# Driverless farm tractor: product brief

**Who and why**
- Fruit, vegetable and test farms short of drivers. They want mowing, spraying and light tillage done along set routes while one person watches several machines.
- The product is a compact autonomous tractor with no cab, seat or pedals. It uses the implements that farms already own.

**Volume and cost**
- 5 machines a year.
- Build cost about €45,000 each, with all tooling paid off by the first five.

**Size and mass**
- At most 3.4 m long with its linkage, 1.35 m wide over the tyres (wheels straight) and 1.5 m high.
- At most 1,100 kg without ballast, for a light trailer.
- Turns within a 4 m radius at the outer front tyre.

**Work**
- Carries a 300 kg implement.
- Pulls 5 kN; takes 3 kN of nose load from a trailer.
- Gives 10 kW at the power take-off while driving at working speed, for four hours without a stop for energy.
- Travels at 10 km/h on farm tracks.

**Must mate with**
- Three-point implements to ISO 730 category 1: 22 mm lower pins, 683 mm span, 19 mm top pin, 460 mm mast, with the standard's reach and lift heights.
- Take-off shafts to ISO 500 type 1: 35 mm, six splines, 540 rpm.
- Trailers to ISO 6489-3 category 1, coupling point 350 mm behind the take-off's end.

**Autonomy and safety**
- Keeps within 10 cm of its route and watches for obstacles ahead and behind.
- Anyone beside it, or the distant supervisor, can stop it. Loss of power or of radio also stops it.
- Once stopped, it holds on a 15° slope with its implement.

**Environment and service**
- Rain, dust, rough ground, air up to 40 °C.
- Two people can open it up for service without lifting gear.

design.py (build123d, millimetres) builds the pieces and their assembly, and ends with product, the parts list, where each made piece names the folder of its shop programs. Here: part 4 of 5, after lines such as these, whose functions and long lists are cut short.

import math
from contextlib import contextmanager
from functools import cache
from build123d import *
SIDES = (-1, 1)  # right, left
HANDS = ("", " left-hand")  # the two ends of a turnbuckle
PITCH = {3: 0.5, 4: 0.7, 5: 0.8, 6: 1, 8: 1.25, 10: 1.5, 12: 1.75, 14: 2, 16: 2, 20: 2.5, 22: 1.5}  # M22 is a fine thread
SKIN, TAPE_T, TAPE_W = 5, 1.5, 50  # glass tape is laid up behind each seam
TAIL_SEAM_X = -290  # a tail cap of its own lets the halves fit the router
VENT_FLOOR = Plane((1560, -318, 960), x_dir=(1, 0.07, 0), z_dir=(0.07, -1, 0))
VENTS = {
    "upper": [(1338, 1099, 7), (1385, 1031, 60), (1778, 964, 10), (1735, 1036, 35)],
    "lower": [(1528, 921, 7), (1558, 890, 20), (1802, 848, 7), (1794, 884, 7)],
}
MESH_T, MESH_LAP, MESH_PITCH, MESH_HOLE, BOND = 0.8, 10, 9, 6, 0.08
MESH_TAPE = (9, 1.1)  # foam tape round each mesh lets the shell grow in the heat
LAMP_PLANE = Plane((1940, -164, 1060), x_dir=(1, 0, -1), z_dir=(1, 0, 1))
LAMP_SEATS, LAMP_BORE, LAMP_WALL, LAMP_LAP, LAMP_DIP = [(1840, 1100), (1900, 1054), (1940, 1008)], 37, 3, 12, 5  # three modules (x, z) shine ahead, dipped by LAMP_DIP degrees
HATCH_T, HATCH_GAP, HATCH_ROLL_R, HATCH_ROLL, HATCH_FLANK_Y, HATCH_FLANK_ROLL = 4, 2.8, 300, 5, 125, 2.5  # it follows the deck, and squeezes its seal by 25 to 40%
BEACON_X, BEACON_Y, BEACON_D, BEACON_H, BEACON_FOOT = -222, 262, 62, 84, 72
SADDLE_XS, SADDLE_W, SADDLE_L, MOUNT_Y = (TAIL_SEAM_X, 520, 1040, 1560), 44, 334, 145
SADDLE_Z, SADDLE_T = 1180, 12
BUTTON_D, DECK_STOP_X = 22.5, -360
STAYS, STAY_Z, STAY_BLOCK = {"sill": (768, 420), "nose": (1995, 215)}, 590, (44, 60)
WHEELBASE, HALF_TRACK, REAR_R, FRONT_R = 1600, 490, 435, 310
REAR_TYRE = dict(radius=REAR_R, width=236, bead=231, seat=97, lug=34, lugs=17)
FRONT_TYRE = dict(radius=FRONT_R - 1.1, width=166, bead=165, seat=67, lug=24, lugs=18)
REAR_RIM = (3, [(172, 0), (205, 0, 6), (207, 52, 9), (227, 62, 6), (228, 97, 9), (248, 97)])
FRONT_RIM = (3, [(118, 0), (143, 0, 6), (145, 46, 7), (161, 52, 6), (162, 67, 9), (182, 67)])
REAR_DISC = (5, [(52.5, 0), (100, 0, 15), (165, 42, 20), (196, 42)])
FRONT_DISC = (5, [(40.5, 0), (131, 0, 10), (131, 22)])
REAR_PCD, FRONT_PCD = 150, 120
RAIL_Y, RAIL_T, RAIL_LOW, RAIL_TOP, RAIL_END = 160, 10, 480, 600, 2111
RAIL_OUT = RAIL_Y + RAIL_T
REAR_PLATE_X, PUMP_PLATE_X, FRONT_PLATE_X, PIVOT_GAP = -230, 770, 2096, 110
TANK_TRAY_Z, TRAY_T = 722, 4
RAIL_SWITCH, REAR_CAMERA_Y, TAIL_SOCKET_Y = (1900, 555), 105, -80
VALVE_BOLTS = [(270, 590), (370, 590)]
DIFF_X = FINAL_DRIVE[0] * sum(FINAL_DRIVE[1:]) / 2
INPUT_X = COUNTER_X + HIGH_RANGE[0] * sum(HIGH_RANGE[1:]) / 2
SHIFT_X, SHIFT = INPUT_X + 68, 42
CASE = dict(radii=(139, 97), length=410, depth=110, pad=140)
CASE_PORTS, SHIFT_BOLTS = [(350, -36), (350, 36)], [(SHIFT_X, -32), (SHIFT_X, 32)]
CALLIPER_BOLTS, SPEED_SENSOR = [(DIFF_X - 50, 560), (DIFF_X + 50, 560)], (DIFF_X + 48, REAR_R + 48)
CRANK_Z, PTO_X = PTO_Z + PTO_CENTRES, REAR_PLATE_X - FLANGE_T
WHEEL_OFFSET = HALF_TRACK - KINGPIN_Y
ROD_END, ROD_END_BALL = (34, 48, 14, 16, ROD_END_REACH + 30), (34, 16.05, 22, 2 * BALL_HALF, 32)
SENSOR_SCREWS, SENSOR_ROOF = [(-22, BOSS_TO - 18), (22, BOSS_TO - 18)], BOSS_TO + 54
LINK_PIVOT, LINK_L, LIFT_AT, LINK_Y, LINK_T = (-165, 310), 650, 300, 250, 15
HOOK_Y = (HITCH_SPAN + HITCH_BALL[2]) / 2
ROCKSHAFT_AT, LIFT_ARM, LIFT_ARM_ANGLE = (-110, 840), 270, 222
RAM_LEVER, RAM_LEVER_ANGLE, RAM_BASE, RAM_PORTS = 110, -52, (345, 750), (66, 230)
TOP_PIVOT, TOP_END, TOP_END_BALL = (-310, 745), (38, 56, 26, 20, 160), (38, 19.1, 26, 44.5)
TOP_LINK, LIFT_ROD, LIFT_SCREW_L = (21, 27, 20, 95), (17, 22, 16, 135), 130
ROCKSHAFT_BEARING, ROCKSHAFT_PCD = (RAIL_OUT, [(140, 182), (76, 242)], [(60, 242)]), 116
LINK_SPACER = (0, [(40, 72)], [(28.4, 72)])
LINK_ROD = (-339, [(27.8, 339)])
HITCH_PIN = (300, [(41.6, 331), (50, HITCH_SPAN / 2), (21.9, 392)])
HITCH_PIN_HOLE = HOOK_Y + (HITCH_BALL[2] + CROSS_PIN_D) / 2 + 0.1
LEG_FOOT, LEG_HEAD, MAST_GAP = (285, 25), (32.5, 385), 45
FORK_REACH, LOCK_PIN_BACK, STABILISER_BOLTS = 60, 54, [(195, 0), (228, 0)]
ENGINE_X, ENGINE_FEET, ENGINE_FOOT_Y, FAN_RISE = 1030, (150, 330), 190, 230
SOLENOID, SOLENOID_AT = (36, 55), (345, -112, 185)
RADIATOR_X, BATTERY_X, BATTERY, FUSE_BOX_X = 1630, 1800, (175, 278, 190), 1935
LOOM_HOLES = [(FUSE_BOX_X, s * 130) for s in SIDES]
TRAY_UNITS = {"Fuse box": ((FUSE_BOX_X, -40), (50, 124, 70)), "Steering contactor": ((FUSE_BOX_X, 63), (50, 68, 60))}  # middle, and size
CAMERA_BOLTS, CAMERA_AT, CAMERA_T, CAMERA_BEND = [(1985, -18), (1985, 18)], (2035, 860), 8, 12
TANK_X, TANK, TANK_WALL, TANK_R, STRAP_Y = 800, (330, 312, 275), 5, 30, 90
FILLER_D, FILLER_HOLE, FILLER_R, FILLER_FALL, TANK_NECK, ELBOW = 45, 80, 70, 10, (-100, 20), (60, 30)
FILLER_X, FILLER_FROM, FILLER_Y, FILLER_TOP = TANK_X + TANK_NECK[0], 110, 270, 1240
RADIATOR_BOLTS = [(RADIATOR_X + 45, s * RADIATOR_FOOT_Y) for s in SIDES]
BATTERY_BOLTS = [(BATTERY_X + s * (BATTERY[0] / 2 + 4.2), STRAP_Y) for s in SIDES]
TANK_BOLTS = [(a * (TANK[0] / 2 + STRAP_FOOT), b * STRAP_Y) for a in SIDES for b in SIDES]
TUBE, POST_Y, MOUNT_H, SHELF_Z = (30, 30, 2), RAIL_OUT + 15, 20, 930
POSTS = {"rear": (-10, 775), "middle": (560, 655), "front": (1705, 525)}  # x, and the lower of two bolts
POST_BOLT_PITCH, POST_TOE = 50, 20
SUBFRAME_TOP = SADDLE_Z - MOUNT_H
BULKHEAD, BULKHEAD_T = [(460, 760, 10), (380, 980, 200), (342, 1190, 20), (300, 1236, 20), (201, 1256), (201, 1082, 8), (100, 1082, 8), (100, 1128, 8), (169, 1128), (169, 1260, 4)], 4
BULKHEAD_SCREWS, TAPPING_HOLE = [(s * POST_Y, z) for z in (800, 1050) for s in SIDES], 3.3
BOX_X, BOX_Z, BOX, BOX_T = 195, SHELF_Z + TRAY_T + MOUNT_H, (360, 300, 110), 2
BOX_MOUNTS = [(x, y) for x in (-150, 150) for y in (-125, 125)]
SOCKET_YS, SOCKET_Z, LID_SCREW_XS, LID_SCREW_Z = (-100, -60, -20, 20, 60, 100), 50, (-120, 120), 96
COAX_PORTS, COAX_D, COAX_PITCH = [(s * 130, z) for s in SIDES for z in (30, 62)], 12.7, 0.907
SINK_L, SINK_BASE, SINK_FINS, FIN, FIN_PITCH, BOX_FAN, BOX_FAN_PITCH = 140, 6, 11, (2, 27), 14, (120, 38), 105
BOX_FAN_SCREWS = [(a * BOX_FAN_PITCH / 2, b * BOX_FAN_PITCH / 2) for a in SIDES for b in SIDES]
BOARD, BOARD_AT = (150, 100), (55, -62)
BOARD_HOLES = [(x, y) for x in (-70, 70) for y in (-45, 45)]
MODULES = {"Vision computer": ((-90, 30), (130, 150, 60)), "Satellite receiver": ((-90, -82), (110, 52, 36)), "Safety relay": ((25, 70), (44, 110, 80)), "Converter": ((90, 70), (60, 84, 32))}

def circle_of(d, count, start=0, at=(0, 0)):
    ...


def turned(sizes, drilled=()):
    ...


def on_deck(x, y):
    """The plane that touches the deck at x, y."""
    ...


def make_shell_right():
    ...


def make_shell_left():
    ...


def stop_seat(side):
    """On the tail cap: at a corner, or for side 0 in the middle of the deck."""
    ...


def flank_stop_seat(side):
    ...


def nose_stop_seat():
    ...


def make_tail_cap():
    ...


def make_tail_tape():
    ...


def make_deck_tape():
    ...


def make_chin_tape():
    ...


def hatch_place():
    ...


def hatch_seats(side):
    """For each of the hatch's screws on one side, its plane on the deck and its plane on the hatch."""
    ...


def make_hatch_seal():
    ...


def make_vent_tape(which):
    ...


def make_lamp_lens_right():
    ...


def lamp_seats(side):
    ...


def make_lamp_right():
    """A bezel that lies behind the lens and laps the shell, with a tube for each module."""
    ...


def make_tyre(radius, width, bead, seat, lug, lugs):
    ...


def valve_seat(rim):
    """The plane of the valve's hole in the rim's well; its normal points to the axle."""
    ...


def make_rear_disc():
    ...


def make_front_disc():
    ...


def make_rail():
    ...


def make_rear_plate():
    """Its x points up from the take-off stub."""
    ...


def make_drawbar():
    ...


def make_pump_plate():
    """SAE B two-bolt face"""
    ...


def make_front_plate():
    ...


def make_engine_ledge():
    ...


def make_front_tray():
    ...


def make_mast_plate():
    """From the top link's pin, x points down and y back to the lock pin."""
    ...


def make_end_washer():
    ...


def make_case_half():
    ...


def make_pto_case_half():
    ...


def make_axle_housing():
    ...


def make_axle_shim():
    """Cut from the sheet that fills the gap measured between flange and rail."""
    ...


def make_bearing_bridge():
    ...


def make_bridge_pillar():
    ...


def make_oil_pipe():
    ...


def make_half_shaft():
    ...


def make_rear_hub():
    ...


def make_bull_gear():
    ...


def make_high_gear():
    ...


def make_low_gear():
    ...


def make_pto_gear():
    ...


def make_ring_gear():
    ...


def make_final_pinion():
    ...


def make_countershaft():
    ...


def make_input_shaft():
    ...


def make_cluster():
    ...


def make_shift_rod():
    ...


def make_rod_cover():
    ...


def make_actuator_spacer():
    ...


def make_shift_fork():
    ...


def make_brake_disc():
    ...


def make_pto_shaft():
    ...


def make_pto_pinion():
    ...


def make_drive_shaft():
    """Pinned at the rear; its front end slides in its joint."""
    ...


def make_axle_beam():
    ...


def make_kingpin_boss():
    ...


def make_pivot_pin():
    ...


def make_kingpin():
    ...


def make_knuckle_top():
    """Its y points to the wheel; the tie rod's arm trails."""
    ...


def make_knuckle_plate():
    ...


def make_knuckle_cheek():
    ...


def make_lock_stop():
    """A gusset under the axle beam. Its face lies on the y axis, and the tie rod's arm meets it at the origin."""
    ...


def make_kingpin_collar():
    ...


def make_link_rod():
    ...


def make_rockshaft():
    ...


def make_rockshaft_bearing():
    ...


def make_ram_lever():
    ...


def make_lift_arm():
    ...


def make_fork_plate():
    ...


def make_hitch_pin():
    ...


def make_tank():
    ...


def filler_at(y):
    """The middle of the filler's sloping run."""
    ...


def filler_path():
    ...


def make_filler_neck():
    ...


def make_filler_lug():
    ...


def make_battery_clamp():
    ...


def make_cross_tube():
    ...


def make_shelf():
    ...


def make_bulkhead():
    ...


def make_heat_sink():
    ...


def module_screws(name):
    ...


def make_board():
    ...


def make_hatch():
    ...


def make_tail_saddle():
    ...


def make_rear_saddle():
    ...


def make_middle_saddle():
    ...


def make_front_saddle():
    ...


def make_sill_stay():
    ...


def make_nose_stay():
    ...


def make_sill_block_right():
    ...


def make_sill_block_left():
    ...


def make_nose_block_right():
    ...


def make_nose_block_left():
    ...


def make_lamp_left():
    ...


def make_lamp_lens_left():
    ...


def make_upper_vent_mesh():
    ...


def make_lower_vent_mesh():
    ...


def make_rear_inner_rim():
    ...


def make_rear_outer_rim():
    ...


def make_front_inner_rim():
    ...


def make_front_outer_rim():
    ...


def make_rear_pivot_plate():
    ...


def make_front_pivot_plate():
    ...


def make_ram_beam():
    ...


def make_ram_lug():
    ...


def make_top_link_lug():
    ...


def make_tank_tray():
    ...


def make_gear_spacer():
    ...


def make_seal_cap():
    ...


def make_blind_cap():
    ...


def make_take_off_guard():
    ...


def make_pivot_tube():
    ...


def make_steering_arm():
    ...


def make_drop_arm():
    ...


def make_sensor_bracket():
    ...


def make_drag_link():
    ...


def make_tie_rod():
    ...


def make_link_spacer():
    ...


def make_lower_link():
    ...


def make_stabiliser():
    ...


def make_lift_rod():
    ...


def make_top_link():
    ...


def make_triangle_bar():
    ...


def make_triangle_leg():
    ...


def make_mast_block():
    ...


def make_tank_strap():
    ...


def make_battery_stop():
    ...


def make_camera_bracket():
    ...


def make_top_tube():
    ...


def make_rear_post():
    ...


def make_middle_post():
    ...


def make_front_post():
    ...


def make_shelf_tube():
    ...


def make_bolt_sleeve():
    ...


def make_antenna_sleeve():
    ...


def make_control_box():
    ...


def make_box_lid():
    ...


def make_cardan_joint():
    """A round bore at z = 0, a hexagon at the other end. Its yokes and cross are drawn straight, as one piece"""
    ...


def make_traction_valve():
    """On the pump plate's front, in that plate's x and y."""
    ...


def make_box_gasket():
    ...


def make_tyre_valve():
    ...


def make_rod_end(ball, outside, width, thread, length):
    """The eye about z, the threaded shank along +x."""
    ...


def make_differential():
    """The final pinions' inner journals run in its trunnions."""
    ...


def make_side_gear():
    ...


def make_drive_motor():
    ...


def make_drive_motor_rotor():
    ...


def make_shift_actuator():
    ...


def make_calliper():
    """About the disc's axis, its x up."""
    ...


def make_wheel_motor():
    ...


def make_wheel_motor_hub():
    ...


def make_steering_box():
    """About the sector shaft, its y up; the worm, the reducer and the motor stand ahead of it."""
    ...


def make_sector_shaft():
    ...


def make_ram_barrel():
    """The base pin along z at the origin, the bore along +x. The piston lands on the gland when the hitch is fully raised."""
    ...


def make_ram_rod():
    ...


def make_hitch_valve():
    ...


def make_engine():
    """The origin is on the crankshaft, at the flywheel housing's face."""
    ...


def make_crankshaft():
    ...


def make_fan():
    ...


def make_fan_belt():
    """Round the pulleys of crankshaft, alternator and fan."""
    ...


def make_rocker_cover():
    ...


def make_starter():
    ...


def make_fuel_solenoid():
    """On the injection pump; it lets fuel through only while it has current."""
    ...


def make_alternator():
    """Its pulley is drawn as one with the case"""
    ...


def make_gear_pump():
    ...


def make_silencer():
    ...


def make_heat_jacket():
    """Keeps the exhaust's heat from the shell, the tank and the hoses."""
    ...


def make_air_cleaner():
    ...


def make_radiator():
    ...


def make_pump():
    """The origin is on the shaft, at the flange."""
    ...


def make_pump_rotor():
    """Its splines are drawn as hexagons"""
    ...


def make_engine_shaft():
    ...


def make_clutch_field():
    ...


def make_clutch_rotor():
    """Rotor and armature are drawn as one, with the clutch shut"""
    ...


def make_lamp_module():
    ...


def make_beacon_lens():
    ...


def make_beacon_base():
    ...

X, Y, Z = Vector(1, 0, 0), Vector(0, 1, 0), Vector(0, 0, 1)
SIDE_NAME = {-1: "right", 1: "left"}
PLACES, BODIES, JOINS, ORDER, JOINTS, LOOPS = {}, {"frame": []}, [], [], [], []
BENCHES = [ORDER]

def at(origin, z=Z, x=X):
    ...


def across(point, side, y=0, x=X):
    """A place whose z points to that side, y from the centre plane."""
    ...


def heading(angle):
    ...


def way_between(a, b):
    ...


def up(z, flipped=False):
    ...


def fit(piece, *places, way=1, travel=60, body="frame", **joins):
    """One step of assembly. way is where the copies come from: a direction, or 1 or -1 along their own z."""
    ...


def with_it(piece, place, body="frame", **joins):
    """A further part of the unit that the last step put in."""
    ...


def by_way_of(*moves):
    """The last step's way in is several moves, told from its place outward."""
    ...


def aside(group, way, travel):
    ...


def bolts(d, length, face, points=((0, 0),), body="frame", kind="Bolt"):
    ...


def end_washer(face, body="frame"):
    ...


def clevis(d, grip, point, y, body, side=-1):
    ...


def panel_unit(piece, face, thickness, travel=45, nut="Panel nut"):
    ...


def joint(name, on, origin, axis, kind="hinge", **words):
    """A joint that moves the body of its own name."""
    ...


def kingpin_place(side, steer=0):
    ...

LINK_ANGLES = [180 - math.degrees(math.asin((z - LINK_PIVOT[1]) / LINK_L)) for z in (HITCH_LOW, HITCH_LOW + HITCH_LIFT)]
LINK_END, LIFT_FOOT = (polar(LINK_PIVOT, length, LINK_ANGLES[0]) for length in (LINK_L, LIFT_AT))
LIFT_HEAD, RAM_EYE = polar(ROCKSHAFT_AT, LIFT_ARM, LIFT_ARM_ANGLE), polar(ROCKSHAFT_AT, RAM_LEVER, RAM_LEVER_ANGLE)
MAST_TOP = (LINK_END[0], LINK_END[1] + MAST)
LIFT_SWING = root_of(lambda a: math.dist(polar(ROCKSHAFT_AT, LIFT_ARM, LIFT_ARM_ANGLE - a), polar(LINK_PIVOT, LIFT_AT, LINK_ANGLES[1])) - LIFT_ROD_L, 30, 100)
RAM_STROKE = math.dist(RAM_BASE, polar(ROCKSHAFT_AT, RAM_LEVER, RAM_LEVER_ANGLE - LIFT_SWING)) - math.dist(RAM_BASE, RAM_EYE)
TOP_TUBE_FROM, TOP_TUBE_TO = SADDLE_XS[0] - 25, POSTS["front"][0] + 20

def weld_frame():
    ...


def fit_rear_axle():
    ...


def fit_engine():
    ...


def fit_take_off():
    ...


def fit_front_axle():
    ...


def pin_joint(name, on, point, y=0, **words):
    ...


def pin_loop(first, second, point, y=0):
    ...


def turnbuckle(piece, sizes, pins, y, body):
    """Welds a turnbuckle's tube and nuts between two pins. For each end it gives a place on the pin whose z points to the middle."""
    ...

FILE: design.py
def fit_hitch():
    with aside("rockshaft", Z, 220):
        shaft = fit("Rockshaft", across(ROCKSHAFT_AT, 1, 0, heading(LIFT_ARM_ANGLE)), body="rockshaft")
        for side in SIDES:
            fit("Ram lever", across(ROCKSHAFT_AT, side, 18, heading(RAM_LEVER_ANGLE)), travel=250, body="rockshaft", weld=shaft)
    for side in SIDES:
        place = across(ROCKSHAFT_AT, side)
        with aside(f"{SIDE_NAME[side]} rockshaft bearing", Y * side, 100):
            housing = fit("Rockshaft bearing", place)
            fit("Bush 55", place * up(192), press=housing)
        bolts(10, 25, place * up(182), circle_of(ROCKSHAFT_PCD, 4, 45))
        arm = across(ROCKSHAFT_AT, side, LINK_Y - LINK_T / 2, heading(LIFT_ARM_ANGLE))
        fit("Lift arm", arm, body="rockshaft")
        end_washer(arm * up(LINK_T), "rockshaft")
    stroke = way_between(RAM_BASE, RAM_EYE)
    fit("Ram barrel", across(RAM_BASE, -1, 0, stroke), way=Z, travel=200, body="ram")
    with_it("Ram rod", across(RAM_EYE, -1, 0, stroke), "hitch lift")
    clevis(20, 56, RAM_BASE, 0, "frame")
    clevis(20, 56, RAM_EYE, 0, "rockshaft")
    valve = across(((VALVE_BOLTS[0][0] + VALVE_BOLTS[1][0]) / 2, VALVE_BOLTS[0][1]), 1, RAIL_OUT)
    fit("Hitch valve", valve)
    bolts(10, 20, valve * up(10), circle_of(100, 2))

    fit("Link rod", across(LINK_PIVOT, 1), travel=520)
    spacer = LINK_SPACER[1][0][1]
    links = {side: across(LINK_PIVOT, side, LINK_Y - LINK_T / 2, heading(LINK_ANGLES[0])) for side in SIDES}
    forward = way_between(LINK_END, LINK_PIVOT)
    for side in SIDES:
        link, hook = f"{SIDE_NAME[side]} link", across(LINK_END, -1, -side * HOOK_Y, forward)
        fit("Link spacer", across(LINK_PIVOT, side, RAIL_OUT), travel=180)
        with aside(link, Y * side, 110):
            fit("Hook", hook, way=-forward, body=link, weld=fit("Lower link", links[side], body=link))
            with_it("Hook latch", hook, link)
    with aside("triangle", heading(LINK_ANGLES[0] - 90), 80):
        bar = fit("Triangle bar", across(LINK_END, 1, -HITCH_PIN[1][0][1]), body="triangle")
        for side in SIDES:
            fit("Hitch pin", across(LINK_END, side), body="triangle", weld=bar)
            foot, head = (Vector(LINK_END[0], side * y, LINK_END[1] + z) for y, z in (LEG_FOOT, LEG_HEAD))
            leg = fit("Triangle leg", at(foot, head - foot, (head - foot).cross(X) * side), way=Z, body="triangle", weld=bar)
            fit("Mast plate", across(MAST_TOP, 1, (side * (MAST_GAP + RAIL_T) - RAIL_T) / 2, -Z), way=Z, travel=130, body="triangle", weld=leg)
        fit("Mast block", across((MAST_TOP[0], MAST_TOP[1] - 95), 1, -MAST_GAP / 2), way=-X, body="triangle", weld=["Mast plate-1", "Mast plate-2"])
        for k, side in enumerate(SIDES, 1):
            fit("Hitch ball", across(LINK_END, side, HOOK_Y), body="triangle")
            fit("Spring pin 8x40", across(LINK_END, side, HITCH_PIN_HOLE) * at((-20, 0, 0), X, Y), way=-1, body="triangle", press=f"Hitch pin-{k}")
    BENCHES[-1][-1]["aside"] = {f"Hook latch-{k}": forward * 23 for k in (1, 2)}
    for side in SIDES:
        link, lift_rod, y = f"{SIDE_NAME[side]} link", f"{SIDE_NAME[side]} lift rod", side * LINK_Y
        fit("Link spacer", links[side] * up(LINK_T + 0.25), travel=100)
        fit("Stabiliser", links[side] * up(LINK_T + spacer + 8.5, True), way=-1, body=link)
        bolts(12, 25, links[side] * up(LINK_T + 8), STABILISER_BOLTS, link)
        end_washer(across(LINK_PIVOT, side, -LINK_ROD[0]))
        with aside(lift_rod, heading(139), 250):
            for end, hand in zip(turnbuckle("Lift rod", LIFT_ROD, (LIFT_HEAD, LIFT_FOOT), y, lift_rod), HANDS):
                with aside(f"{lift_rod} fork{hand}", -Plane(end).z_dir, 60):
                    screw = fit("Lift screw" + hand, end * up(FORK_REACH), body=lift_rod)
                    for face in SIDES:
                        fit("Fork plate", end * at((face * 8, 0, 0), X * face, Z), body=lift_rod, weld=screw)
                    fit("Thin nut M16" + hand, end * up(LIFT_ROD[-1], True), way=-1, travel=70, body=lift_rod)
        for point in (LIFT_HEAD, LIFT_FOOT):
            clevis(20, 32, point, y, lift_rod, side)
        pin_joint(link, "frame", LINK_PIVOT, y, range=[0, LINK_ANGLES[0] - LINK_ANGLES[1]])
        pin_joint(lift_rod, link, LIFT_FOOT, y)
        pin_loop(lift_rod, "rockshaft", LIFT_HEAD, y)
    with aside("top link", Z, 100):
        for end, hand, owner in zip(turnbuckle("Top link", TOP_LINK, (TOP_PIVOT, MAST_TOP), 0, "top link"), HANDS, ("frame", "triangle")):
            eye = end * at((0, 0, 0), X, Z)
            with aside(f"top link end at {owner}", -Plane(end).z_dir, 70):
                fit("Top link end" + hand, eye, body="top link")
                with_it("Top link ball" + hand, eye, owner)
                fit("Thin nut M20" + hand, end * up(TOP_LINK[-1], True), way=-1, travel=80, body="top link")
    clevis(19, 65, TOP_PIVOT, 0, "frame")
    clevis(19, 65, MAST_TOP, 0, "triangle")
    # This pin goes through the implement's tongue and keeps it on the triangle
    clevis(19, 65, (MAST_TOP[0] - LOCK_PIN_BACK, MAST_TOP[1]), 0, "triangle")
    pin_joint("rockshaft", "frame", ROCKSHAFT_AT, range=[0, LIFT_SWING])
    pin_joint("ram", "frame", RAM_BASE)
    joint("hitch lift", "ram", (RAM_EYE[0], 0, RAM_EYE[1]), stroke, "slide", range=[0, RAM_STROKE])
    pin_joint("triangle", "right link", LINK_END)
    pin_joint("top link", "frame", TOP_PIVOT)
    pin_loop("hitch lift", "rockshaft", RAM_EYE)
    pin_loop("top link", "triangle", MAST_TOP)


def fit_wheels(front_hubs):
    for side in SIDES:
        for end, middle, rim, disc, pcd, valve_angle in (
            ("Rear", across((0, REAR_R), side, HALF_TRACK), REAR_RIM, REAR_DISC, REAR_PCD, 175),
            ("Front", front_hubs[side] * up(WHEEL_OFFSET), FRONT_RIM, FRONT_DISC, FRONT_PCD, -35),
        ):
            body = f"{end.lower()} {SIDE_NAME[side]} wheel"
            seat, turned_rim = rim[0] + disc[1][-1][1], middle * Rot(0, 0, valve_angle) * up(rim[0])
            with aside(body, Plane(middle).z_dir, 200):
                inner = fit(f"{end} inner rim", middle * up(-rim[0], True), body=body)
                outer = fit(f"{end} outer rim", turned_rim, body=body, weld=inner)
                fit(f"{end} disc", middle * up(seat, True), way=-1, travel=110, body=body, weld=outer)
                fit("Tyre valve", turned_rim * valve_seat(rim).location, travel=10, body=body, press=outer)
                fit(f"{end} tyre", middle * up(0, side > 0), way=Plane(middle).z_dir, travel=240, body=body, press=[inner, outer])
            bolts(14, 20, middle * up(seat + disc[0]), circle_of(pcd, 6), body)

def through_tray(top, thickness, points, length=20):
    bolts(8, length, up(top + thickness), points)
    fit("Lock nut M8", *[Pos(*p) * up(top - TRAY_T, True) for p in points], travel=16)


def fit_services():
    fit("Grommet", *[Pos(*p, RAIL_TOP - TRAY_T) for p in LOOM_HOLES], travel=10, snap="Front tray-1")
    fit("Radiator", Pos(RADIATOR_X, 0, RAIL_TOP), way=X)
    through_tray(RAIL_TOP, 4, RADIATOR_BOLTS)
    fit("Battery", Pos(BATTERY_X, 0, RAIL_TOP))
    fit("Battery clamp", Pos(BATTERY_X, STRAP_Y, RAIL_TOP + BATTERY[2]))
    through_tray(RAIL_TOP, BATTERY[2] + 6, BATTERY_BOLTS, 220)
    for name, (middle, _) in TRAY_UNITS.items():
        fit(name, Pos(*middle, RAIL_TOP))
        fit("Screw M5x10", *[Pos(*p) * up(RAIL_TOP - TRAY_T, True) for p in module_screws(name)], travel=12)
    camera = at((CAMERA_AT[0], 0, CAMERA_AT[1]), X, Z)
    with aside("front camera", Z, 30):
        fit("Camera bracket", up(RAIL_TOP))
        fit("Stereo camera", camera)
        bolts(5, 16, camera * up(-CAMERA_T, True), [(0, -22), (0, 22)], kind="Screw")
    through_tray(RAIL_TOP, CAMERA_T, CAMERA_BOLTS, 25)
    tank = Pos(TANK_X, 0, TANK_TRAY_Z + TRAY_T)
    fit("Fuel tank", tank)
    fit("Tank elbow", tank * Pos(TANK_NECK[0], 0, TANK[2] + TANK_NECK[1]), press="Fuel tank-1")
    fit("Fuel sender", tank * Pos(90, 0, TANK[2]), travel=280, press="Fuel tank-1")
    fit("Tank strap", *[tank * Pos(0, s * STRAP_Y) for s in SIDES], travel=300)
    through_tray(TANK_TRAY_Z + TRAY_T, 2, [(TANK_X + x, y) for x, y in TANK_BOLTS])
    for piece, side in zip(("Isolator", "Shell socket"), SIDES):
        panel_unit(piece, across(RAIL_SWITCH, side, RAIL_OUT), RAIL_T)
    for piece, y in (("Rear camera", REAR_CAMERA_Y), ("Shell socket", TAIL_SOCKET_Y)):
        panel_unit(piece, at((REAR_PLATE_X, y, TOP_PIVOT[1]), -X, Y), RAIL_T)


def fit_subframe():
    size = TUBE[0]
    with aside("subframe", Z, 700):
        for side in SIDES:
            top = fit("Top tube", at((TOP_TUBE_FROM, side * POST_Y, SUBFRAME_TOP - size / 2), X, Z), way=Y * side)
            posts = [fit(f"{which.capitalize()} post", at((x, side * POST_Y, z - POST_TOE), Z, Y), way=-Z, weld=top) for which, (x, z) in POSTS.items()]
            for post, (x, z) in zip(posts, POSTS.values()):
                fit("Bolt sleeve", *[across((x, z + rise), side, RAIL_OUT) for rise in (0, POST_BOLT_PITCH)], weld=post)
            fit("Shelf tube", at((POSTS["rear"][0] + size / 2, side * POST_Y, SHELF_Z - size / 2), X, Z), way=Y * side, weld=posts[:2])
            if side < 0:
                fit("Cross tube", *[at((x, -RAIL_OUT, SUBFRAME_TOP - size / 2), Y, Z) for x in SADDLE_XS], weld=["Top tube-1", "Top tube-2"])
        fit("Shelf", Pos(BOX_X, 0, SHELF_Z), way=Y, travel=400, weld=["Shelf tube-1", "Shelf tube-2"])
        lug = fit("Filler lug", at((FILLER_X, FILLER_Y, SUBFRAME_TOP), Z, -Y), weld="Top tube-2")
        fit("Filler neck", Pos(), way=-Z, travel=100, weld=lug)
        for k, x in enumerate(SADDLE_XS, 1):
            fit("Bolt sleeve", *[Pos(x, s * MOUNT_Y, SUBFRAME_TOP - size) for s in SIDES], weld=f"Cross tube-{k}")
            fit("Antenna sleeve", Pos(x, 0, SUBFRAME_TOP - size), weld=f"Cross tube-{k}")
        # The satellite antennas stand at the ends, away from the metal hatch; the aerials of the radio stop and the modem between them
        for piece, x in zip(("Antenna", "Radio aerial", "Radio aerial", "Antenna"), SADDLE_XS):
            fit(piece, Pos(x, 0, SUBFRAME_TOP))
            fit("Antenna bolt", Pos(x, 0) * up(SUBFRAME_TOP - size, True))
        wall = at((POSTS["middle"][0] + size / 2, 0, 0), X, Y)
        fit("Bulkhead", wall, way=-Z, travel=640)
        fit("Tapping screw", *[wall * Pos(*p, BULKHEAD_T) for p in BULKHEAD_SCREWS], travel=15)
    for side in SIDES:
        fit("Bolt M10x40", *[across((x, z + rise), side, RAIL_OUT + size) for x, z in POSTS.values() for rise in (0, POST_BOLT_PITCH)], travel=42)


def fit_control_box():
    box = Pos(BOX_X, 0, BOX_Z)
    fit("Rubber mount", *[box * Pos(*p, -MOUNT_H) for p in BOX_MOUNTS], travel=25)
    fit("Lock nut M8", *[box * Pos(*p) * up(-MOUNT_H - TRAY_T, True) for p in BOX_MOUNTS], travel=20)
    walls = [(x, side) for x in LID_SCREW_XS for side in SIDES]
    with aside("control box", Z, 250):
        tub = fit("Control box", box)
        board = box * Pos(*BOARD_AT)
        fit("Standoff", *[board * Pos(*p) for p in BOARD_HOLES], way=-1, travel=12, press=tub)
        for x, side in walls:
            fit("Clinch nut", box * across((x, LID_SCREW_Z), side, BOX[1] / 2 - BOX_T) * up(0, True), travel=5, press=tub)
        for y in SOCKET_YS:
            panel_unit("Socket", box * at((BOX[0] / 2, y, SOCKET_Z), X, Y), BOX_T)
        for port in COAX_PORTS:
            panel_unit("Coax socket", box * at((BOX[0] / 2, *port), X, Y), BOX_T, nut="Coax nut")
        fit("Chassis board", board * up(8), travel=110)
        bolts(3, 6, board * up(9.6), BOARD_HOLES, kind="Screw")
        for name, (middle, _) in MODULES.items():
            fit(name, box * Pos(*middle, BOX_T), travel=110)
            if name == "Vision computer":
                sink = box * Pos(*middle)
                fit("Heat sink", sink, way=-1)
                fit("Screw M5x16", *[box * Pos(*p) * up(-SINK_BASE, True) for p in module_screws(name)], travel=45)
                fit("Box fan", sink * up(-SINK_BASE - FIN[1], True))
                bolts(4, 70, sink * up(-SINK_BASE - FIN[1] - BOX_FAN[1], True), BOX_FAN_SCREWS, kind="Screw")
            else:
                fit("Screw M5x10", *[box * Pos(*p) * up(0, True) for p in module_screws(name)], travel=12)
    bolts(8, 12, box * up(BOX_T), BOX_MOUNTS)
    # The rim squeezes the 3 mm gasket to 2 mm. The folded corners are filled with sealant, which isn't drawn
    with aside("box lid", Z, 60):
        lid = fit("Box lid", box * up(BOX[2] + 2 * BOX_T, True))
        fit("Box gasket", box * up(BOX[2] + BOX_T, True), glue=lid)
    for x, side in walls:
        fit("Screw M5x10", box * across((x, LID_SCREW_Z), side, BOX[1] / 2 + BOX_T + 0.2), travel=12)


def fit_headlamp(side, half):
    name, place = SIDE_NAME[side], Pos(0, side * BOND)
    with aside(f"{name} headlamp", -Z, 600):
        lamp = fit(f"Headlamp {name}", place, glue=half)
        for seat in lamp_seats(side):
            panel_unit("Lamp module", place * seat.location, LAMP_WALL, 110)
    # The lens is bonded onto the bezel with clear polyurethane, which also fills the gap round it
    fit(f"Headlamp lens {name}", place, way=Z, glue=lamp)


def fit_shell():
    mirrored = lambda v: Vector(v.X, -v.Y, v.Z)
    bonded = {side: Pos(0, side * BOND) for side in SIDES}
    with aside("shell", Z, 700):
        halves = [fit("Shell right", bonded[-1])]
        halves.append(fit("Shell left", bonded[1], way=Y, glue=halves[0]))
        tail = fit("Tail cap", Pos(-2 * BOND, 0), way=-X, glue=halves)
        tape = fit("Tail tape", Pos(), way=-Z, travel=750, glue=[*halves, tail])
        for name in ("Deck tape", "Chin tape"):
            fit(name, Pos(), way=-Z, travel=750, glue=halves)
        for name, x in zip(("Tail saddle", "Rear saddle", "Middle saddle", "Front saddle"), SADDLE_XS):
            saddle = fit(name, Pos(), way=-Z, travel=750, glue=tape if x == TAIL_SEAM_X else halves)
            seats = [Pos(x, s * MOUNT_Y) * up(SADDLE_Z, True) for s in SIDES]
            fit("Insert M8", *seats, press=saddle)
            fit("Shell mount", *seats)
            if x != TAIL_SEAM_X:
                fit("Shell peg", *[seat * up(MOUNT_H / 2, True) for seat in seats], way=-1, travel=20)
        for side, half in zip(SIDES, halves):
            for which in VENTS:
                under = half
                for piece, depth, thickness in (("tape", 0, MESH_TAPE[1]), ("mesh", MESH_TAPE[1], MESH_T)):
                    floor = VENT_FLOOR.offset(-SKIN - BOND - depth - thickness * (side < 0))
                    place = floor.location if side < 0 else at(mirrored(floor.origin), -mirrored(floor.z_dir), mirrored(floor.x_dir))
                    under = fit(f"{which.capitalize()} vent {piece}", bonded[side] * place, way=Y * -side, glue=under)
            fit_headlamp(side, half)
            for which, (x, y) in STAYS.items():
                seat = Pos(x, side * y) * up(STAY_Z + MOUNT_H, True)
                fit("Insert M8", seat, press=fit(f"{which.capitalize()} block {SIDE_NAME[side]}", Pos(), way=Y * -side, glue=half))
                fit("Shell mount", seat)
            beacon = bonded[side] * on_deck(BEACON_X, side * BEACON_Y).location
            fit("Beacon base", beacon)
            with_it("Beacon lens", beacon)
            fit("Nut M12", beacon * up(-SKIN - 0.1, True), travel=20)
            panel_unit("Stop button", Pos(-2 * BOND, 0) * stop_seat(side).location, SKIN + 0.2)
            fit("Insert M5", *[bonded[side] * seat.location for seat, _ in hatch_seats(side)], press=half)
        panel_unit("Stop button", Pos(-2 * BOND, 0) * stop_seat(0).location, SKIN + 0.9)
        for side in SIDES:
            panel_unit("Stop button", bonded[side] * flank_stop_seat(side).location, SKIN + 0.1)
        panel_unit("Stop button", bonded[1] * nose_stop_seat().location, SKIN + 0.2)
        fit("Hatch seal", Pos(), glue=halves)
    # For service two people lift the shell off its pegs: it weighs 28 kg, and six wing screws and two plugs free it
    for side in SIDES:
        fit("Wing screw M8x40", Pos(TAIL_SEAM_X, side * MOUNT_Y) * up(SUBFRAME_TOP - TUBE[0], True))
        by_way_of(Z * -230, X * -400)
        fit("Wing screw M8x20", *[Pos(x, side * y) * up(STAY_Z - RAIL_T, True) for x, y in STAYS.values()], travel=22)
    fit("Filler cap", Pos(*filler_path()[-1]), press="Filler neck-1")
    fit("Hatch spacer", *[bonded[side] * seat.location * up(-HATCH_T, True) for side in SIDES for _, seat in hatch_seats(side)], way=Z)
    fit("Hatch", hatch_place(), way=Z)
    for side in SIDES:
        fit("Hatch screw", *[bonded[side] * seat.location for _, seat in hatch_seats(side)])


def copies(name, piece):
    return [place * piece for place in PLACES[name]]


def female(d, start, end, pitch=None):
    return {"male": False, "d": d, "pitch": pitch or PITCH[d], "from": start, "to": end}


def male(d, start, end, pitch=None):
    return {**female(d, start, end, pitch), "male": True}


def base_threads(width):
    return [female(5, (0, s * (width / 2 - 12), 0), (0, s * (width / 2 - 12), 10)) for s in SIDES]


def made(folder, material, finish, **words):
    return {"folder": folder, "material": material, "finish": finish, **words}


def bought(what, material, finish, grams, *threads, **words):
    return {"bought": what, "material": material, "finish": finish, "grams": grams, **({"threads": list(threads)} if threads else {}), **words}


def cable(d, *corners, finish="black rubber"):
    """A run through corners (x, y, z), or (x, y, z, body) off the frame, with its bends rounded."""
    points, bodies = [Vector(c[:3]) for c in corners], [(*c[3:], "frame")[0] for c in corners]
    through = []
    for k, (a, b) in enumerate(zip(points, points[1:])):
        way, bends = (b - a).normalized(), (k > 0, k < len(points) - 2)
        back = min(20 + 4 * d, (b - a).length * (0.48 if all(bends) else 0.9))
        through += [[bodies[k], a + way * back * bends[0], way], [bodies[k + 1], b - way * back * bends[1], way]]
    return {"d": d, "finish": finish, "through": through}


def trunk(side, lane, *xs):
    """Corners in the loom that is tied under a top tube."""
    return [(x, side * (162 - 13 * (lane % 5)), SUBFRAME_TOP - 43 - 13 * (lane // 5)) for x in xs]


def plug(k, run=60, rise=0):
    """The first corners of a lead that leaves the control box."""
    return [(BOX_X + BOX[0] / 2 + 40 + x, SOCKET_YS[k], BOX_Z + SOCKET_Z + rise) for x in (0, run)]


def relay_box(y, x=0):
    return [(FUSE_BOX_X + x, y, RAIL_TOP + 70), (FUSE_BOX_X + x, y, 850), (1760 + x, y, 960)]


def coax(k, run):
    """The first corners of an antenna's lead."""
    y, z = COAX_PORTS[k]
    return [(BOX_X + BOX[0] / 2 + 30 + x, y, BOX_Z + z) for x in (0, run)]


def behind(seat, depth, by=0):
    """The last corners of a lead to the back of a unit in the shell."""
    return [tuple(seat.from_local_coords((by, 0, -z))) for z in (depth + 25, depth)]


def ram_port(rise=0):
    return RAM_BASE[0] - RAM_PORTS[0], 0, RAM_BASE[1] + 49 + rise, "ram"


def shell_wiring():
    """These leads stay in the shell: the lamps' from the plug on the left rail, the beacons' and stop buttons' from the plug on the rear plate."""
    yellow, (x, z) = "yellow plastic", RAIL_SWITCH
    splice = {s: (1770, -s * LAMP_PLANE.origin.Y, 1030) for s in SIDES}
    tail = [(REAR_PLATE_X - 40, TAIL_SOCKET_Y, TOP_PIVOT[1]), (-335, TAIL_SOCKET_Y, TOP_PIVOT[1]), (-335, TAIL_SOCKET_Y, 1085)]
    stop = lambda side, by: behind(stop_seat(side), 30, by)
    corner = {s: (-345, s * 400, 1085) for s in SIDES}
    deck = {s: [(-375, s * 230, 1195), (DECK_STOP_X, s * 20, 1200), stop(0, 0)[-1]] for s in SIDES}
    return [
        cable(6, (x, RAIL_OUT + 40, z), (x, 240, z), (x, 240, 900), (1770, 230, 1030), splice[1]),
        cable(6, splice[1], splice[-1]),
        *[cable(4, splice[s], *behind(seat, 25)) for s in SIDES for seat in lamp_seats(s)],
        *[cable(5, *tail, (-335, 255 * s, 1100), *behind(on_deck(BEACON_X, s * BEACON_Y), 18)) for s in SIDES],
        cable(6, *tail, corner[-1], *stop(-1, -4), finish=yellow),
        *[cable(6, *stop(s, 4)[::-1], corner[s], *deck[s], finish=yellow) for s in SIDES],
        cable(6, *stop(1, -4)[::-1], (-180, 335, 1215), (800, 335, 1215), *behind(flank_stop_seat(1), 30, 4), finish=yellow),
        *[cable(6, *behind(flank_stop_seat(s), 30, -4)[::-1], (1400, 290 * s, 1130), (1770, 235 * s, 1112), (1775, 60 + 20 * s, 1135), *behind(nose_stop_seat(), 30, 4 * s), finish=yellow) for s in SIDES],
    ]


def wiring():
    red, sensor = "red plastic", (kingpin_place(1) * up(SENSOR_ROOF + 25)).position
    ((x, y), (*_, height)), yellow = TRAY_UNITS["Steering contactor"], "yellow plastic"
    contactor = lambda dx, dy, z: [(x + dx, y + dy, RAIL_TOP + height), (x + dx, y + dy, z)]
    solenoid = [(ENGINE_X + SOLENOID_AT[0], SOLENOID_AT[1] - out, CRANK_Z + SOLENOID_AT[2] + 35) for out in (60, SOLENOID[0] / 2)]
    tail_socket = [(a, TAIL_SOCKET_Y, TOP_PIVOT[1]) for a in (-45, REAR_PLATE_X + 20)]
    inside = lambda d, *corners: cable(d, *[(BOX_X + a, b, BOX_Z + c) for a, b, c in corners], finish="grey plastic")
    return [
        cable(11, (1745, -110, 808), (1745, -110, 860), (1935, -132, 860), (1935, -128, 540), (1995, -50, 530), (1900, -25, 555), (1900, -140, 555), finish=red),
        cable(11, (1900, -140, 555), (1880, -85, 555), (1780, -110, 450), (1750, -220, 460), (1735, -225, 700), (1300, -185, 787), (1200, -170, 787), finish=red),
        cable(11, (1745, 50, 808), (1745, 50, 870), (1745, 230, 850), (1620, 230, 690), (1470, 185, 690), (1420, 105, 690)),
        cable(8, (1900, -140, 555), (1915, -85, 525), (1965, -120, 520), (1945, -140, 600), (1945, -145, 650), (1945, -102, 650), finish=red),
        cable(8, (1745, 50, 808), (1745, 55, 860), (1694, 55, 860), (1694, 50, 660), (*RADIATOR_BOLTS[1], RAIL_TOP + 9.3)),
        cable(8, (1745, 50, 808), (1760, 45, 850), (1920, 10, 840), (1920, 10, 670)),
        cable(8, (1360, 152, 787), (1070, 152, 787), (1060, 60, 840), (1060, -170, 840), (1060, -170, 787), (1110, -170, 787), finish=red),
        cable(12, *relay_box(-90), *trunk(-1, 0, 1690, 490), *plug(0, 70)[::-1]),
        cable(10, (x + 14, 10, RAIL_TOP + 70), (x + 14, 10, 730), *contactor(14, 20, 730)[::-1], finish=red),
        cable(12, *contactor(-12, 20, 835), (1760, -72, 960), *trunk(-1, 1, 1690, 1020), (968, -216, 1080), (968, -216, 1013)),
        cable(5, *plug(3, 60), *trunk(-1, 9, 520, 1690), (1760, -20, 960), *contactor(-12, -20, 835)[::-1], finish=yellow),
        cable(5, *plug(3, 70, -3), *trunk(-1, 10, 530, 1410), (1410, *solenoid[0][1:]), *solenoid, finish=yellow),
        *[cable(6, *relay_box(-50 + 5 * s), *trunk(-1, 6 + s, 1690, 530), (530, 130 * s, 870), (DIFF_X, 208 * s, 860), (DIFF_X, 208 * s, REAR_R + 300)) for s in SIDES],
        cable(6, *relay_box(-35), *trunk(-1, 6, 1690, 535), (562, 0, 800), (568, 0, CRANK_Z + 60)),
        cable(5, *relay_box(-20), *trunk(-1, 8, 1690, -45), *tail_socket),
        cable(6, (x, -8, RAIL_TOP + 70), (x, -8, 760), (x, 130, 760), (x, 130, 555), (1940, 75, 555), *[(RAIL_SWITCH[0], b, RAIL_SWITCH[1]) for b in (75, RAIL_OUT - 20)]),
        cable(6, *plug(1, 85, 4), *trunk(-1, 2, 510, 900), (955, -216, 1070), (955, -216, 1013)),
        cable(6, *plug(1, 70), (490, -225, 980), (600, -325, 640), (600, -325, REAR_R), (SHIFT_X + 60, -325, REAR_R)),
        cable(5, *plug(1, 100, 2), *trunk(-1, 3, 525, 1420), (1420, -110, CRANK_Z + 185)),
        cable(5, *plug(1, 45, -3), (540, -110, 677), (920, -120, 677), (935, -24, CRANK_Z - 100), (PUMP_PLATE_X + RAIL_T + 115, -24, CRANK_Z - 100)),
        *[cable(4, *plug(3 + 2 * s, 55, -5), (475, 156 * s, 625), (240, 156 * s, 540), (SPEED_SENSOR[0], 156 * s, SPEED_SENSOR[1] + 6)) for s in SIDES],
        cable(6, *plug(2, 50, -3), (465, -105, 880), (0, -105, 880), *tail_socket, finish=yellow),
        cable(4, *plug(0, 30, -5), (445, -90, 902), (250, 30, 902), (BOX_X + MODULES["Vision computer"][0][0] + BOX_FAN[0] / 2, 30, 902)),
        cable(5, *coax(0, 45), *trunk(-1, 4, 490, 1400), (1460, 0, 1181), (SADDLE_XS[3] - 55, 0, 1181)),
        cable(5, *coax(1, 30), *trunk(-1, 4, 435, -130), (-190, 0, 1181), (SADDLE_XS[0] + 55, 0, 1181)),
        cable(5, *coax(2, 45), *trunk(1, 4, 490, 920), (975, 0, 1171), (SADDLE_XS[2] - 18, 0, 1171)),
        cable(5, *coax(3, 30), (450, 0, 1171), (SADDLE_XS[1] - 18, 0, 1171)),
        cable(7, *plug(4, 70, 3), *trunk(1, 3, 490, 1720), (1950, 60, CAMERA_AT[1]), (CAMERA_AT[0], 60, CAMERA_AT[1])),
        cable(6, *plug(4, 50, -3), (465, 105, 880), (0, 105, 880), (-40, 105, TOP_PIVOT[1]), (REAR_PLATE_X + 30, 105, TOP_PIVOT[1])),
        cable(6, *plug(5, 120), (540, 125, 701), (675, 125, 701), (675, 85, 701)),
        cable(6, *plug(5, 75), (490, 220, 970), (480, 212, 623), (405, 212, 623)),
        cable(4, *plug(5, 35, -5), (440, 80, 840), (300, 80, 820), (300, 70, RAM_BASE[1], "ram"), (300, 37.5, RAM_BASE[1], "ram")),
        cable(4, *plug(5, 90, 4), *trunk(1, 0, 510, 1500), (1530, 270, 900), (sensor.X, sensor.Y - 10, 690, "front axle"), (*sensor, "front axle")),
        cable(4, *plug(5, 80, 4), *trunk(1, 1, 500, 840), (890, 10, 1080), (890, 10, 1013)),
        inside(6, (168, -100, 50), (135, -100, 50), (110, -20, 70), (25, -20, 70), (25, 15, 70)),
        inside(5, (47, 20, 60), (119, 0, 60), (119, -32, 50), (119, -32, 21)),
        inside(5, (168, -96, 46), (140, -96, 40), (145, 70, 20), (120, 70, 20)),
        inside(5, (90, 112, 15), (90, 135, 15), (-5, 135, 15), (-5, 90, 15), (-25, 90, 15)),
        inside(5, (168, -20, 50), (130, -20, 55), (90, 70, 70), (47, 70, 70)),
        inside(5, (168, 20, 50), (135, 20, 55), (90, 45, 60), (47, 45, 60)),
        inside(4, (166, *COAX_PORTS[0]), (-60, -130, 30), (-60, -108, 30)),
        inside(4, (166, *COAX_PORTS[1]), (-100, -134, 62), (-100, -134, 20), (-100, -108, 20)),
        inside(4, (166, *COAX_PORTS[2]), (135, 130, 30), (125, 100, 92), (-60, -82, 92), (-60, -82, 38)),
        inside(4, (166, *COAX_PORTS[3]), (100, 130, 62), (75, 105, 62), (47, 105, 62)),
        inside(5, (168, 60, 50), (135, 60, 55), (90, 50, 98), (-40, 50, 98), (-40, 50, 62)),
        inside(4, (-11, -34, 17), (-11, -34, 40), (-25, -25, 40)),
        inside(4, (-120, -70, 38), (-120, -70, 50), (-120, -45, 50)),
        inside(5, (168, -100, 46), (103, -103, 46), (103, -103, 21)),
        inside(5, (168, 100, 50), (135, 100, 55), (60, -103, 55), (7, -103, 55), (7, -103, 21)),
        inside(5, (168, -60, 50), (6, -50, 50), (6, -20, 45), (6, -20, 17)),
    ]


def hoses(hubs):
    """The transmission case is the oil tank: its lower ports feed the gear pump and the charge pump, its upper ones take the returns."""
    low = CRANK_Z - 66
    port = lambda side, k, run: [(CASE_PORTS[k][0], side * (CASE["pad"] + 32 + y), REAR_R + CASE_PORTS[k][1]) for y in (0, run)]

    def to_motor(side, x, rise, hose):
        """Leads a hose on, under the axle beam and its lock stop, to a port in the back of a front motor."""
        hose["through"] += [
            ["front axle", Vector(WHEELBASE + x, side * RAIL_OUT, FRONT_R + rise), Y * side],
            [f"{SIDE_NAME[side]} kingpin", (hubs[side] * Pos(x, -rise * side, -48)).position, Plane(hubs[side]).z_dir],
        ]
        return hose

    def to_wheel(side, k):
        """One hose of each front motor comes from the pump, the other from its own flow limiter in the traction valve."""
        start = [(805, y * side, 515) for y in (80, 144)] + [(900, 144 * side, 490)] if k > 0 else [(705, 62 * side, 600), (705, 125 * side, 590), (740, 126 * side, 490)]
        return to_motor(side, -24 * k, 10, cable(14, *start, (1430, (135 + 9 * k) * side, 490)))

    def drain(side):
        """A third hose takes the motor's leak oil to the pump's case, and keeps the pressure off its shaft seal."""
        return to_motor(side, 0, 35, cable(9, (728, 62 * side, 585), (728, 105 * side, 580), (750, 108 * side, 500), (880, 108 * side, 500), (980, 146 * side, 515), (1430, 146 * side, 515)))

    return [
        cable(20, (620, 30, low), (620, 30, REAR_R), (590, 263, REAR_R), (INPUT_X + 62, 263, REAR_R)),
        cable(20, (660, -30, low), (660, -30, REAR_R), (630, 300, REAR_R), (INPUT_X + 62, 300, REAR_R)),
        cable(16, (738, 0, low), (738, 0, 500), (PUMP_PLATE_X + RAIL_T, 0, 500)),
        *[to_wheel(side, k) for side in SIDES for k in SIDES],
        *[drain(side) for side in SIDES],
        cable(19, *port(1, 0, 75), (470, 255, 345), (700, 60, 380), (710, 20, low)),
        cable(12, (INPUT_X + 49, 228, REAR_R), (535, 228, REAR_R), (570, 250, 610), (680, 240, 610), (680, 62, 610)),
        cable(16, (680, -62, 610), (680, -245, 610), (480, -245, 510), *port(-1, 1, 72)[::-1]),
        cable(19, *port(-1, 0, 75), (480, -245, 355), (700, -105, 465), (1490, -105, 465), (1500, -105, CRANK_Z + 50)),
        cable(14, (1520, -135, 715), (1520, -205, 715), (1470, -205, 465), (1400, -80, 430), (1050, -60, 430), (680, 200, 465), (440, 200, 565), (354, 200, 565)),
        cable(14, (320, 195, 644), (320, 195, 860), ram_port(65), ram_port()),
        cable(14, (342, 220, 644), (342, 220, 735), (950, 212, 735), (1020, 185, 1050), (1560, 230, 1050), (1690, 245, 980), (1668, 150, 980)),
        cable(14, (1668, 150, 870), (1668, 250, 870), (1560, 250, 1030), (1000, 235, 1030), (975, 235, 700), (460, 260, 690), (455, 265, 525), *port(1, 1, 70)[::-1]),
        cable(26, (1445, -40, 915), (1490, -60, 945), (1520, -100, 1052), (1602, -100, 1052)),
        cable(26, (1466, -125, 700), (1466, -215, 700), (1606, -180, 700)),
        cable(9, (890, -8, 1013), (890, -8, 1085), (1060, -100, 1060), (1075, -110, 830), (1290, -110, 850), (1290, -110, CRANK_Z + 185)),
        cable(7, (1310, -125, CRANK_Z + 185), (1310, -125, 858), (1065, -125, 840), (1040, -105, 1070), (890, -2, 1100), (882, 0, 1013)),
        cable(FILLER_D, filler_at(FILLER_FROM), filler_at(ELBOW[0])),
    ]


S235, S355, DC01, C45, IRON = "mild steel S235", "structural steel S355", "steel DC01", "steel C45", "ductile iron"
# Shaft steel is bought quenched and tempered
SHAFT_STEEL, GEAR_STEEL, RACE_STEEL = "alloy steel 42CrMo4", "case-hardening steel 16MnCr5", "bearing steel 100Cr6"
RED, IVORY, BLACK, GREY = "#d10a14 paint", "#efeee2 paint", "#17191c paint", "#3a414c paint"
LEFT = {"left": True}
ENGINE_UNIT = "three-cylinder water-cooled diesel power unit, 16 kW at 2400 rpm, with starter, 12 V energise-to-run fuel solenoid, 90 A alternator, gear pump, air cleaner and lagged silencer"
PUMP_UNIT = "variable axial piston pump 28 cc, SAE B, with charge pump, filter and 250 bar relief valves, 12 V proportional control, through shaft"
MOTOR_UNIT = "axial piston hydraulic motor 16 cc, 58 Nm at 250 bar, keyed hollow shaft"
WHEEL_MOTOR_UNIT = "orbital hydraulic wheel motor 100 cc, 350 Nm at 250 bar, with hub flange and drain port"
CLUTCH_UNIT = "electromagnetic clutch 12 V 45 W, 80 Nm"
DIFFERENTIAL_UNIT = "limited-slip bevel differential gearbox, 900 Nm, 45% locking, 55 trunnions bushed for 35"
STEERING_UNIT = "steering gear motor: 500 W brushless 12 V with driver, 50:1 reducer, 18:1 ball-nut box"
RAM_UNIT = "single-acting hydraulic cylinder 63/35 x 125 with vent filter and stroke sensor, eye ends for 20 mm pins, 180 bar"
SHIFT_UNIT = "electric linear actuator 12 V 3 A with bus driver and position feedback, 500 N, 15 mm/s, stroke 50, flange mounted"
ROD_END_UNIT, TOP_END_UNIT = "high-angle rod end M16, bore 16, with 32 mm feet", "top link ball end M20, category 1"
HOOK_UNIT = "weld-on lower link hook with sprung latch, category 1"
THRUST_UNIT = "thrust ball bearing 51107, 35 x 52 x 12"
BEACON_UNIT = "amber LED beacon 12 V 6 W, M12 stud"
TAPE = "woven glass tape 50 wide, three plies laid up wet in methacrylate resin"
FOAM_TAPE = "double-sided acrylic foam tape 9 x 1.1"

if __name__ == "__main__":
    weld_frame()
    fit_engine()
    fit_rear_axle()
    fit_take_off()
    front_hubs = fit_front_axle()
    fit_hitch()
    fit_services()
    fit_subframe()
    fit_control_box()
    fit_wheels(front_hubs)
    fit_shell()

    assembly = Compound(
        children=[
            *copies("Shell right", make_shell_right()),  # Shell right
            *copies("Shell left", make_shell_left()),  # Shell left
            *copies("Tail cap", make_tail_cap()),  # Tail cap
            *copies("Hatch", make_hatch()),  # Hatch
            *copies("Tail saddle", make_tail_saddle()),  # Tail saddle
            *copies("Rear saddle", make_rear_saddle()),  # Rear saddle
            *copies("Middle saddle", make_middle_saddle()),  # Middle saddle
            *copies("Front saddle", make_front_saddle()),  # Front saddle
            *copies("Sill block right", make_sill_block_right()),  # Sill block right
            *copies("Sill block left", make_sill_block_left()),  # Sill block left
            *copies("Nose block right", make_nose_block_right()),  # Nose block right
            *copies("Nose block left", make_nose_block_left()),  # Nose block left
            *copies("Upper vent mesh", make_upper_vent_mesh()),  # Upper vent mesh
            *copies("Lower vent mesh", make_lower_vent_mesh()),  # Lower vent mesh
            *copies("Rear inner rim", make_rear_inner_rim()),  # Rear inner rim
            *copies("Rear outer rim", make_rear_outer_rim()),  # Rear outer rim
            *copies("Front inner rim", make_front_inner_rim()),  # Front inner rim
            *copies("Front outer rim", make_front_outer_rim()),  # Front outer rim
            *copies("Rear disc", make_rear_disc()),  # Rear disc
            *copies("Front disc", make_front_disc()),  # Front disc
            *copies("Rail", make_rail()),  # Rail
            *copies("Rear plate", make_rear_plate()),  # Rear plate
            *copies("Pump plate", make_pump_plate()),  # Pump plate
            *copies("Rear pivot plate", make_rear_pivot_plate()),  # Rear pivot plate
            *copies("Front pivot plate", make_front_pivot_plate()),  # Front pivot plate
            *copies("Front plate", make_front_plate()),  # Front plate
            *copies("Ram beam", make_ram_beam()),  # Ram beam
            *copies("Drawbar beam", make_ram_beam()),  # Drawbar beam
            *copies("Ram lug", make_ram_lug()),  # Ram lug
            *copies("Top link lug", make_top_link_lug()),  # Top link lug
            *copies("Drawbar", make_drawbar()),  # Drawbar
            *copies("Front tray", make_front_tray()),  # Front tray
            *copies("Tank tray", make_tank_tray()),  # Tank tray
            *copies("Engine ledge", make_engine_ledge()),  # Engine ledge
            *copies("Sill stay", make_sill_stay()),  # Sill stay
            *copies("Nose stay", make_nose_stay()),  # Nose stay
            *copies("Case half", make_case_half()),  # Case half
            *copies("Axle housing", make_axle_housing()),  # Axle housing
            *copies("Axle shim", make_axle_shim()),  # Axle shim
            *copies("Half shaft", make_half_shaft()),  # Half shaft
            *copies("Bull gear", make_bull_gear()),  # Bull gear
            *copies("Rear hub", make_rear_hub()),  # Rear hub
            *copies("End washer", make_end_washer()),  # End washer
            *copies("Final pinion", make_final_pinion()),  # Final pinion
            *copies("Bearing bridge", make_bearing_bridge()),  # Bearing bridge
            *copies("Bridge pillar", make_bridge_pillar()),  # Bridge pillar
            *copies("Countershaft", make_countershaft()),  # Countershaft
            *copies("High gear", make_high_gear()),  # High gear
            *copies("Low gear", make_low_gear()),  # Low gear
            *copies("Gear spacer", make_gear_spacer()),  # Gear spacer
            *copies("Ring gear", make_ring_gear()),  # Ring gear
            *copies("Input shaft", make_input_shaft()),  # Input shaft
            *copies("Cluster", make_cluster()),  # Cluster
            *copies("Shift rod", make_shift_rod()),  # Shift rod
            *copies("Shift fork", make_shift_fork()),  # Shift fork
            *copies("Rod cover", make_rod_cover()),  # Rod cover
            *copies("Actuator spacer", make_actuator_spacer()),  # Actuator spacer
            *copies("Oil pipe", make_oil_pipe()),  # Oil pipe
            *copies("Seal cap", make_seal_cap()),  # Seal cap
            *copies("Blind cap", make_blind_cap()),  # Blind cap
            *copies("Brake disc", make_brake_disc()),  # Brake disc
            *copies("Take-off case half", make_pto_case_half()),  # Take-off case half
            *copies("Take-off shaft", make_pto_shaft()),  # Take-off shaft
            *copies("Take-off gear", make_pto_gear()),  # Take-off gear
            *copies("Take-off pinion", make_pto_pinion()),  # Take-off pinion
            *copies("Drive shaft", make_drive_shaft()),  # Drive shaft
            *copies("Take-off guard", make_take_off_guard()),  # Take-off guard
            *copies("Axle beam", make_axle_beam()),  # Axle beam
            *copies("Pivot tube", make_pivot_tube()),  # Pivot tube
            *copies("Kingpin boss", make_kingpin_boss()),  # Kingpin boss
            *copies("Lock stop", make_lock_stop()),  # Lock stop
            *copies("Pivot pin", make_pivot_pin()),  # Pivot pin
            *copies("Knuckle top", make_knuckle_top()),  # Knuckle top
            *copies("Kingpin", make_kingpin()),  # Kingpin
            *copies("Knuckle plate", make_knuckle_plate()),  # Knuckle plate
            *copies("Knuckle cheek", make_knuckle_cheek()),  # Knuckle cheek
            *copies("Steering arm", make_steering_arm()),  # Steering arm
            *copies("Drop arm", make_drop_arm()),  # Drop arm
            *copies("Kingpin collar", make_kingpin_collar()),  # Kingpin collar
            *copies("Sensor bracket", make_sensor_bracket()),  # Sensor bracket
            *copies("Drag link", make_drag_link()),  # Drag link
            *copies("Tie rod", make_tie_rod()),  # Tie rod
            *copies("Rockshaft", make_rockshaft()),  # Rockshaft
            *copies("Ram lever", make_ram_lever()),  # Ram lever
            *copies("Rockshaft bearing", make_rockshaft_bearing()),  # Rockshaft bearing
            *copies("Lift arm", make_lift_arm()),  # Lift arm
            *copies("Link rod", make_link_rod()),  # Link rod
            *copies("Link spacer", make_link_spacer()),  # Link spacer
            *copies("Lower link", make_lower_link()),  # Lower link
            *copies("Stabiliser", make_stabiliser()),  # Stabiliser
            *copies("Lift rod", make_lift_rod()),  # Lift rod
            *copies("Fork plate", make_fork_plate()),  # Fork plate
            *copies("Top link", make_top_link()),  # Top link
            *copies("Triangle bar", make_triangle_bar()),  # Triangle bar
            *copies("Triangle leg", make_triangle_leg()),  # Triangle leg
            *copies("Hitch pin", make_hitch_pin()),  # Hitch pin
            *copies("Mast plate", make_mast_plate()),  # Mast plate
            *copies("Mast block", make_mast_block()),  # Mast block
            *copies("Fuel tank", make_tank()),  # Fuel tank
            *copies("Filler neck", make_filler_neck()),  # Filler neck
            *copies("Filler lug", make_filler_lug()),  # Filler lug
            *copies("Tank strap", make_tank_strap()),  # Tank strap
            *copies("Battery stop", make_battery_stop()),  # Battery stop
            *copies("Battery clamp", make_battery_clamp()),  # Battery clamp
            *copies("Camera bracket", make_camera_bracket()),  # Camera bracket
            *copies("Top tube", make_top_tube()),  # Top tube
            *copies("Rear post", make_rear_post()),  # Rear post
            *copies("Middle post", make_middle_post()),  # Middle post
            *copies("Front post", make_front_post()),  # Front post
            *copies("Shelf tube", make_shelf_tube()),  # Shelf tube
            *copies("Cross tube", make_cross_tube()),  # Cross tube
            *copies("Bolt sleeve", make_bolt_sleeve()),  # Bolt sleeve
            *copies("Antenna sleeve", make_antenna_sleeve()),  # Antenna sleeve
            *copies("Shelf", make_shelf()),  # Shelf
            *copies("Bulkhead", make_bulkhead()),  # Bulkhead
            *copies("Control box", make_control_box()),  # Control box
            *copies("Box lid", make_box_lid()),  # Box lid
            *copies("Heat sink", make_heat_sink()),  # Heat sink
            *copies("Chassis board", make_board()),  # Chassis board
            *copies("Box gasket", make_box_gasket()),  # Box gasket
            *copies("Hatch seal", make_hatch_seal()),  # Hatch seal
            *copies("Upper vent tape", make_vent_tape("upper")),  # Upper vent tape
            *copies("Lower vent tape", make_vent_tape("lower")),  # Lower vent tape
            *copies("Tail tape", make_tail_tape()),  # Tail tape
            *copies("Deck tape", make_deck_tape()),  # Deck tape
            *copies("Chin tape", make_chin_tape()),  # Chin tape
            *copies("Headlamp right", make_lamp_right()),  # Headlamp right
            *copies("Headlamp left", make_lamp_left()),  # Headlamp left
            *copies("Headlamp lens right", make_lamp_lens_right()),  # Headlamp lens right
            *copies("Headlamp lens left", make_lamp_lens_left()),  # Headlamp lens left
            *copies("Lamp module", make_lamp_module()),  # Lamp module
            *copies("Beacon base", make_beacon_base()),  # Beacon base
            *copies("Beacon lens", make_beacon_lens()),  # Beacon lens
            *copies("Rear tyre", make_tyre(**REAR_TYRE)),  # Rear tyre
            *copies("Front tyre", make_tyre(**FRONT_TYRE)),  # Front tyre
            *copies("Tyre valve", make_tyre_valve()),  # Tyre valve
            *copies("Engine", make_engine()),  # Engine
            *copies("Crankshaft", make_crankshaft()),  # Crankshaft
            *copies("Fan", make_fan()),  # Fan
            *copies("Fan belt", make_fan_belt()),  # Fan belt
            *copies("Rocker cover", make_rocker_cover()),  # Rocker cover
            *copies("Starter", make_starter()),  # Starter
            *copies("Fuel solenoid", make_fuel_solenoid()),  # Fuel solenoid
            *copies("Alternator", make_alternator()),  # Alternator

            *copies("Gear pump", make_gear_pump()),  # Gear pump
            *copies("Silencer", make_silencer()),  # Silencer
            *copies("Heat jacket", make_heat_jacket()),  # Heat jacket
            *copies("Air cleaner", make_air_cleaner()),  # Air cleaner
            *copies("Radiator", make_radiator()),  # Radiator
            *copies("Engine shaft", make_engine_shaft()),  # Engine shaft
            *copies("Pump", make_pump()),  # Pump
            *copies("Pump rotor", make_pump_rotor()),  # Pump rotor
            *copies("Clutch field", make_clutch_field()),  # Clutch field
            *copies("Clutch rotor", make_clutch_rotor()),  # Clutch rotor
            *copies("Cardan joint", make_cardan_joint()),  # Cardan joint
            *copies("Drive motor", make_drive_motor()),  # Drive motor
            *copies("Drive motor rotor", make_drive_motor_rotor()),  # Drive motor rotor
            *copies("Differential", make_differential()),  # Differential
            *copies("Side gear", make_side_gear()),  # Side gear
            *copies("Shift actuator", make_shift_actuator()),  # Shift actuator
            *copies("Shift actuator rod", turned((-6, [(8, 6), (13.95, 109)]))),  # Shift actuator rod
            *copies("Calliper", make_calliper()),  # Calliper
            *copies("Wheel motor", make_wheel_motor()),  # Wheel motor
            *copies("Wheel motor hub", make_wheel_motor_hub()),  # Wheel motor hub
            *copies("Steering box", make_steering_box()),  # Steering box
            *copies("Sector shaft", make_sector_shaft()),  # Sector shaft
            *copies("Ram barrel", make_ram_barrel()),  # Ram barrel
            *copies("Ram rod", make_ram_rod()),  # Ram rod
            *copies("Hitch valve", make_hitch_valve()),  # Hitch valve
            *copies("Traction valve", make_traction_valve()),  # Traction valve
            *copies("Rod end", make_rod_end(*ROD_END)),  # Rod end
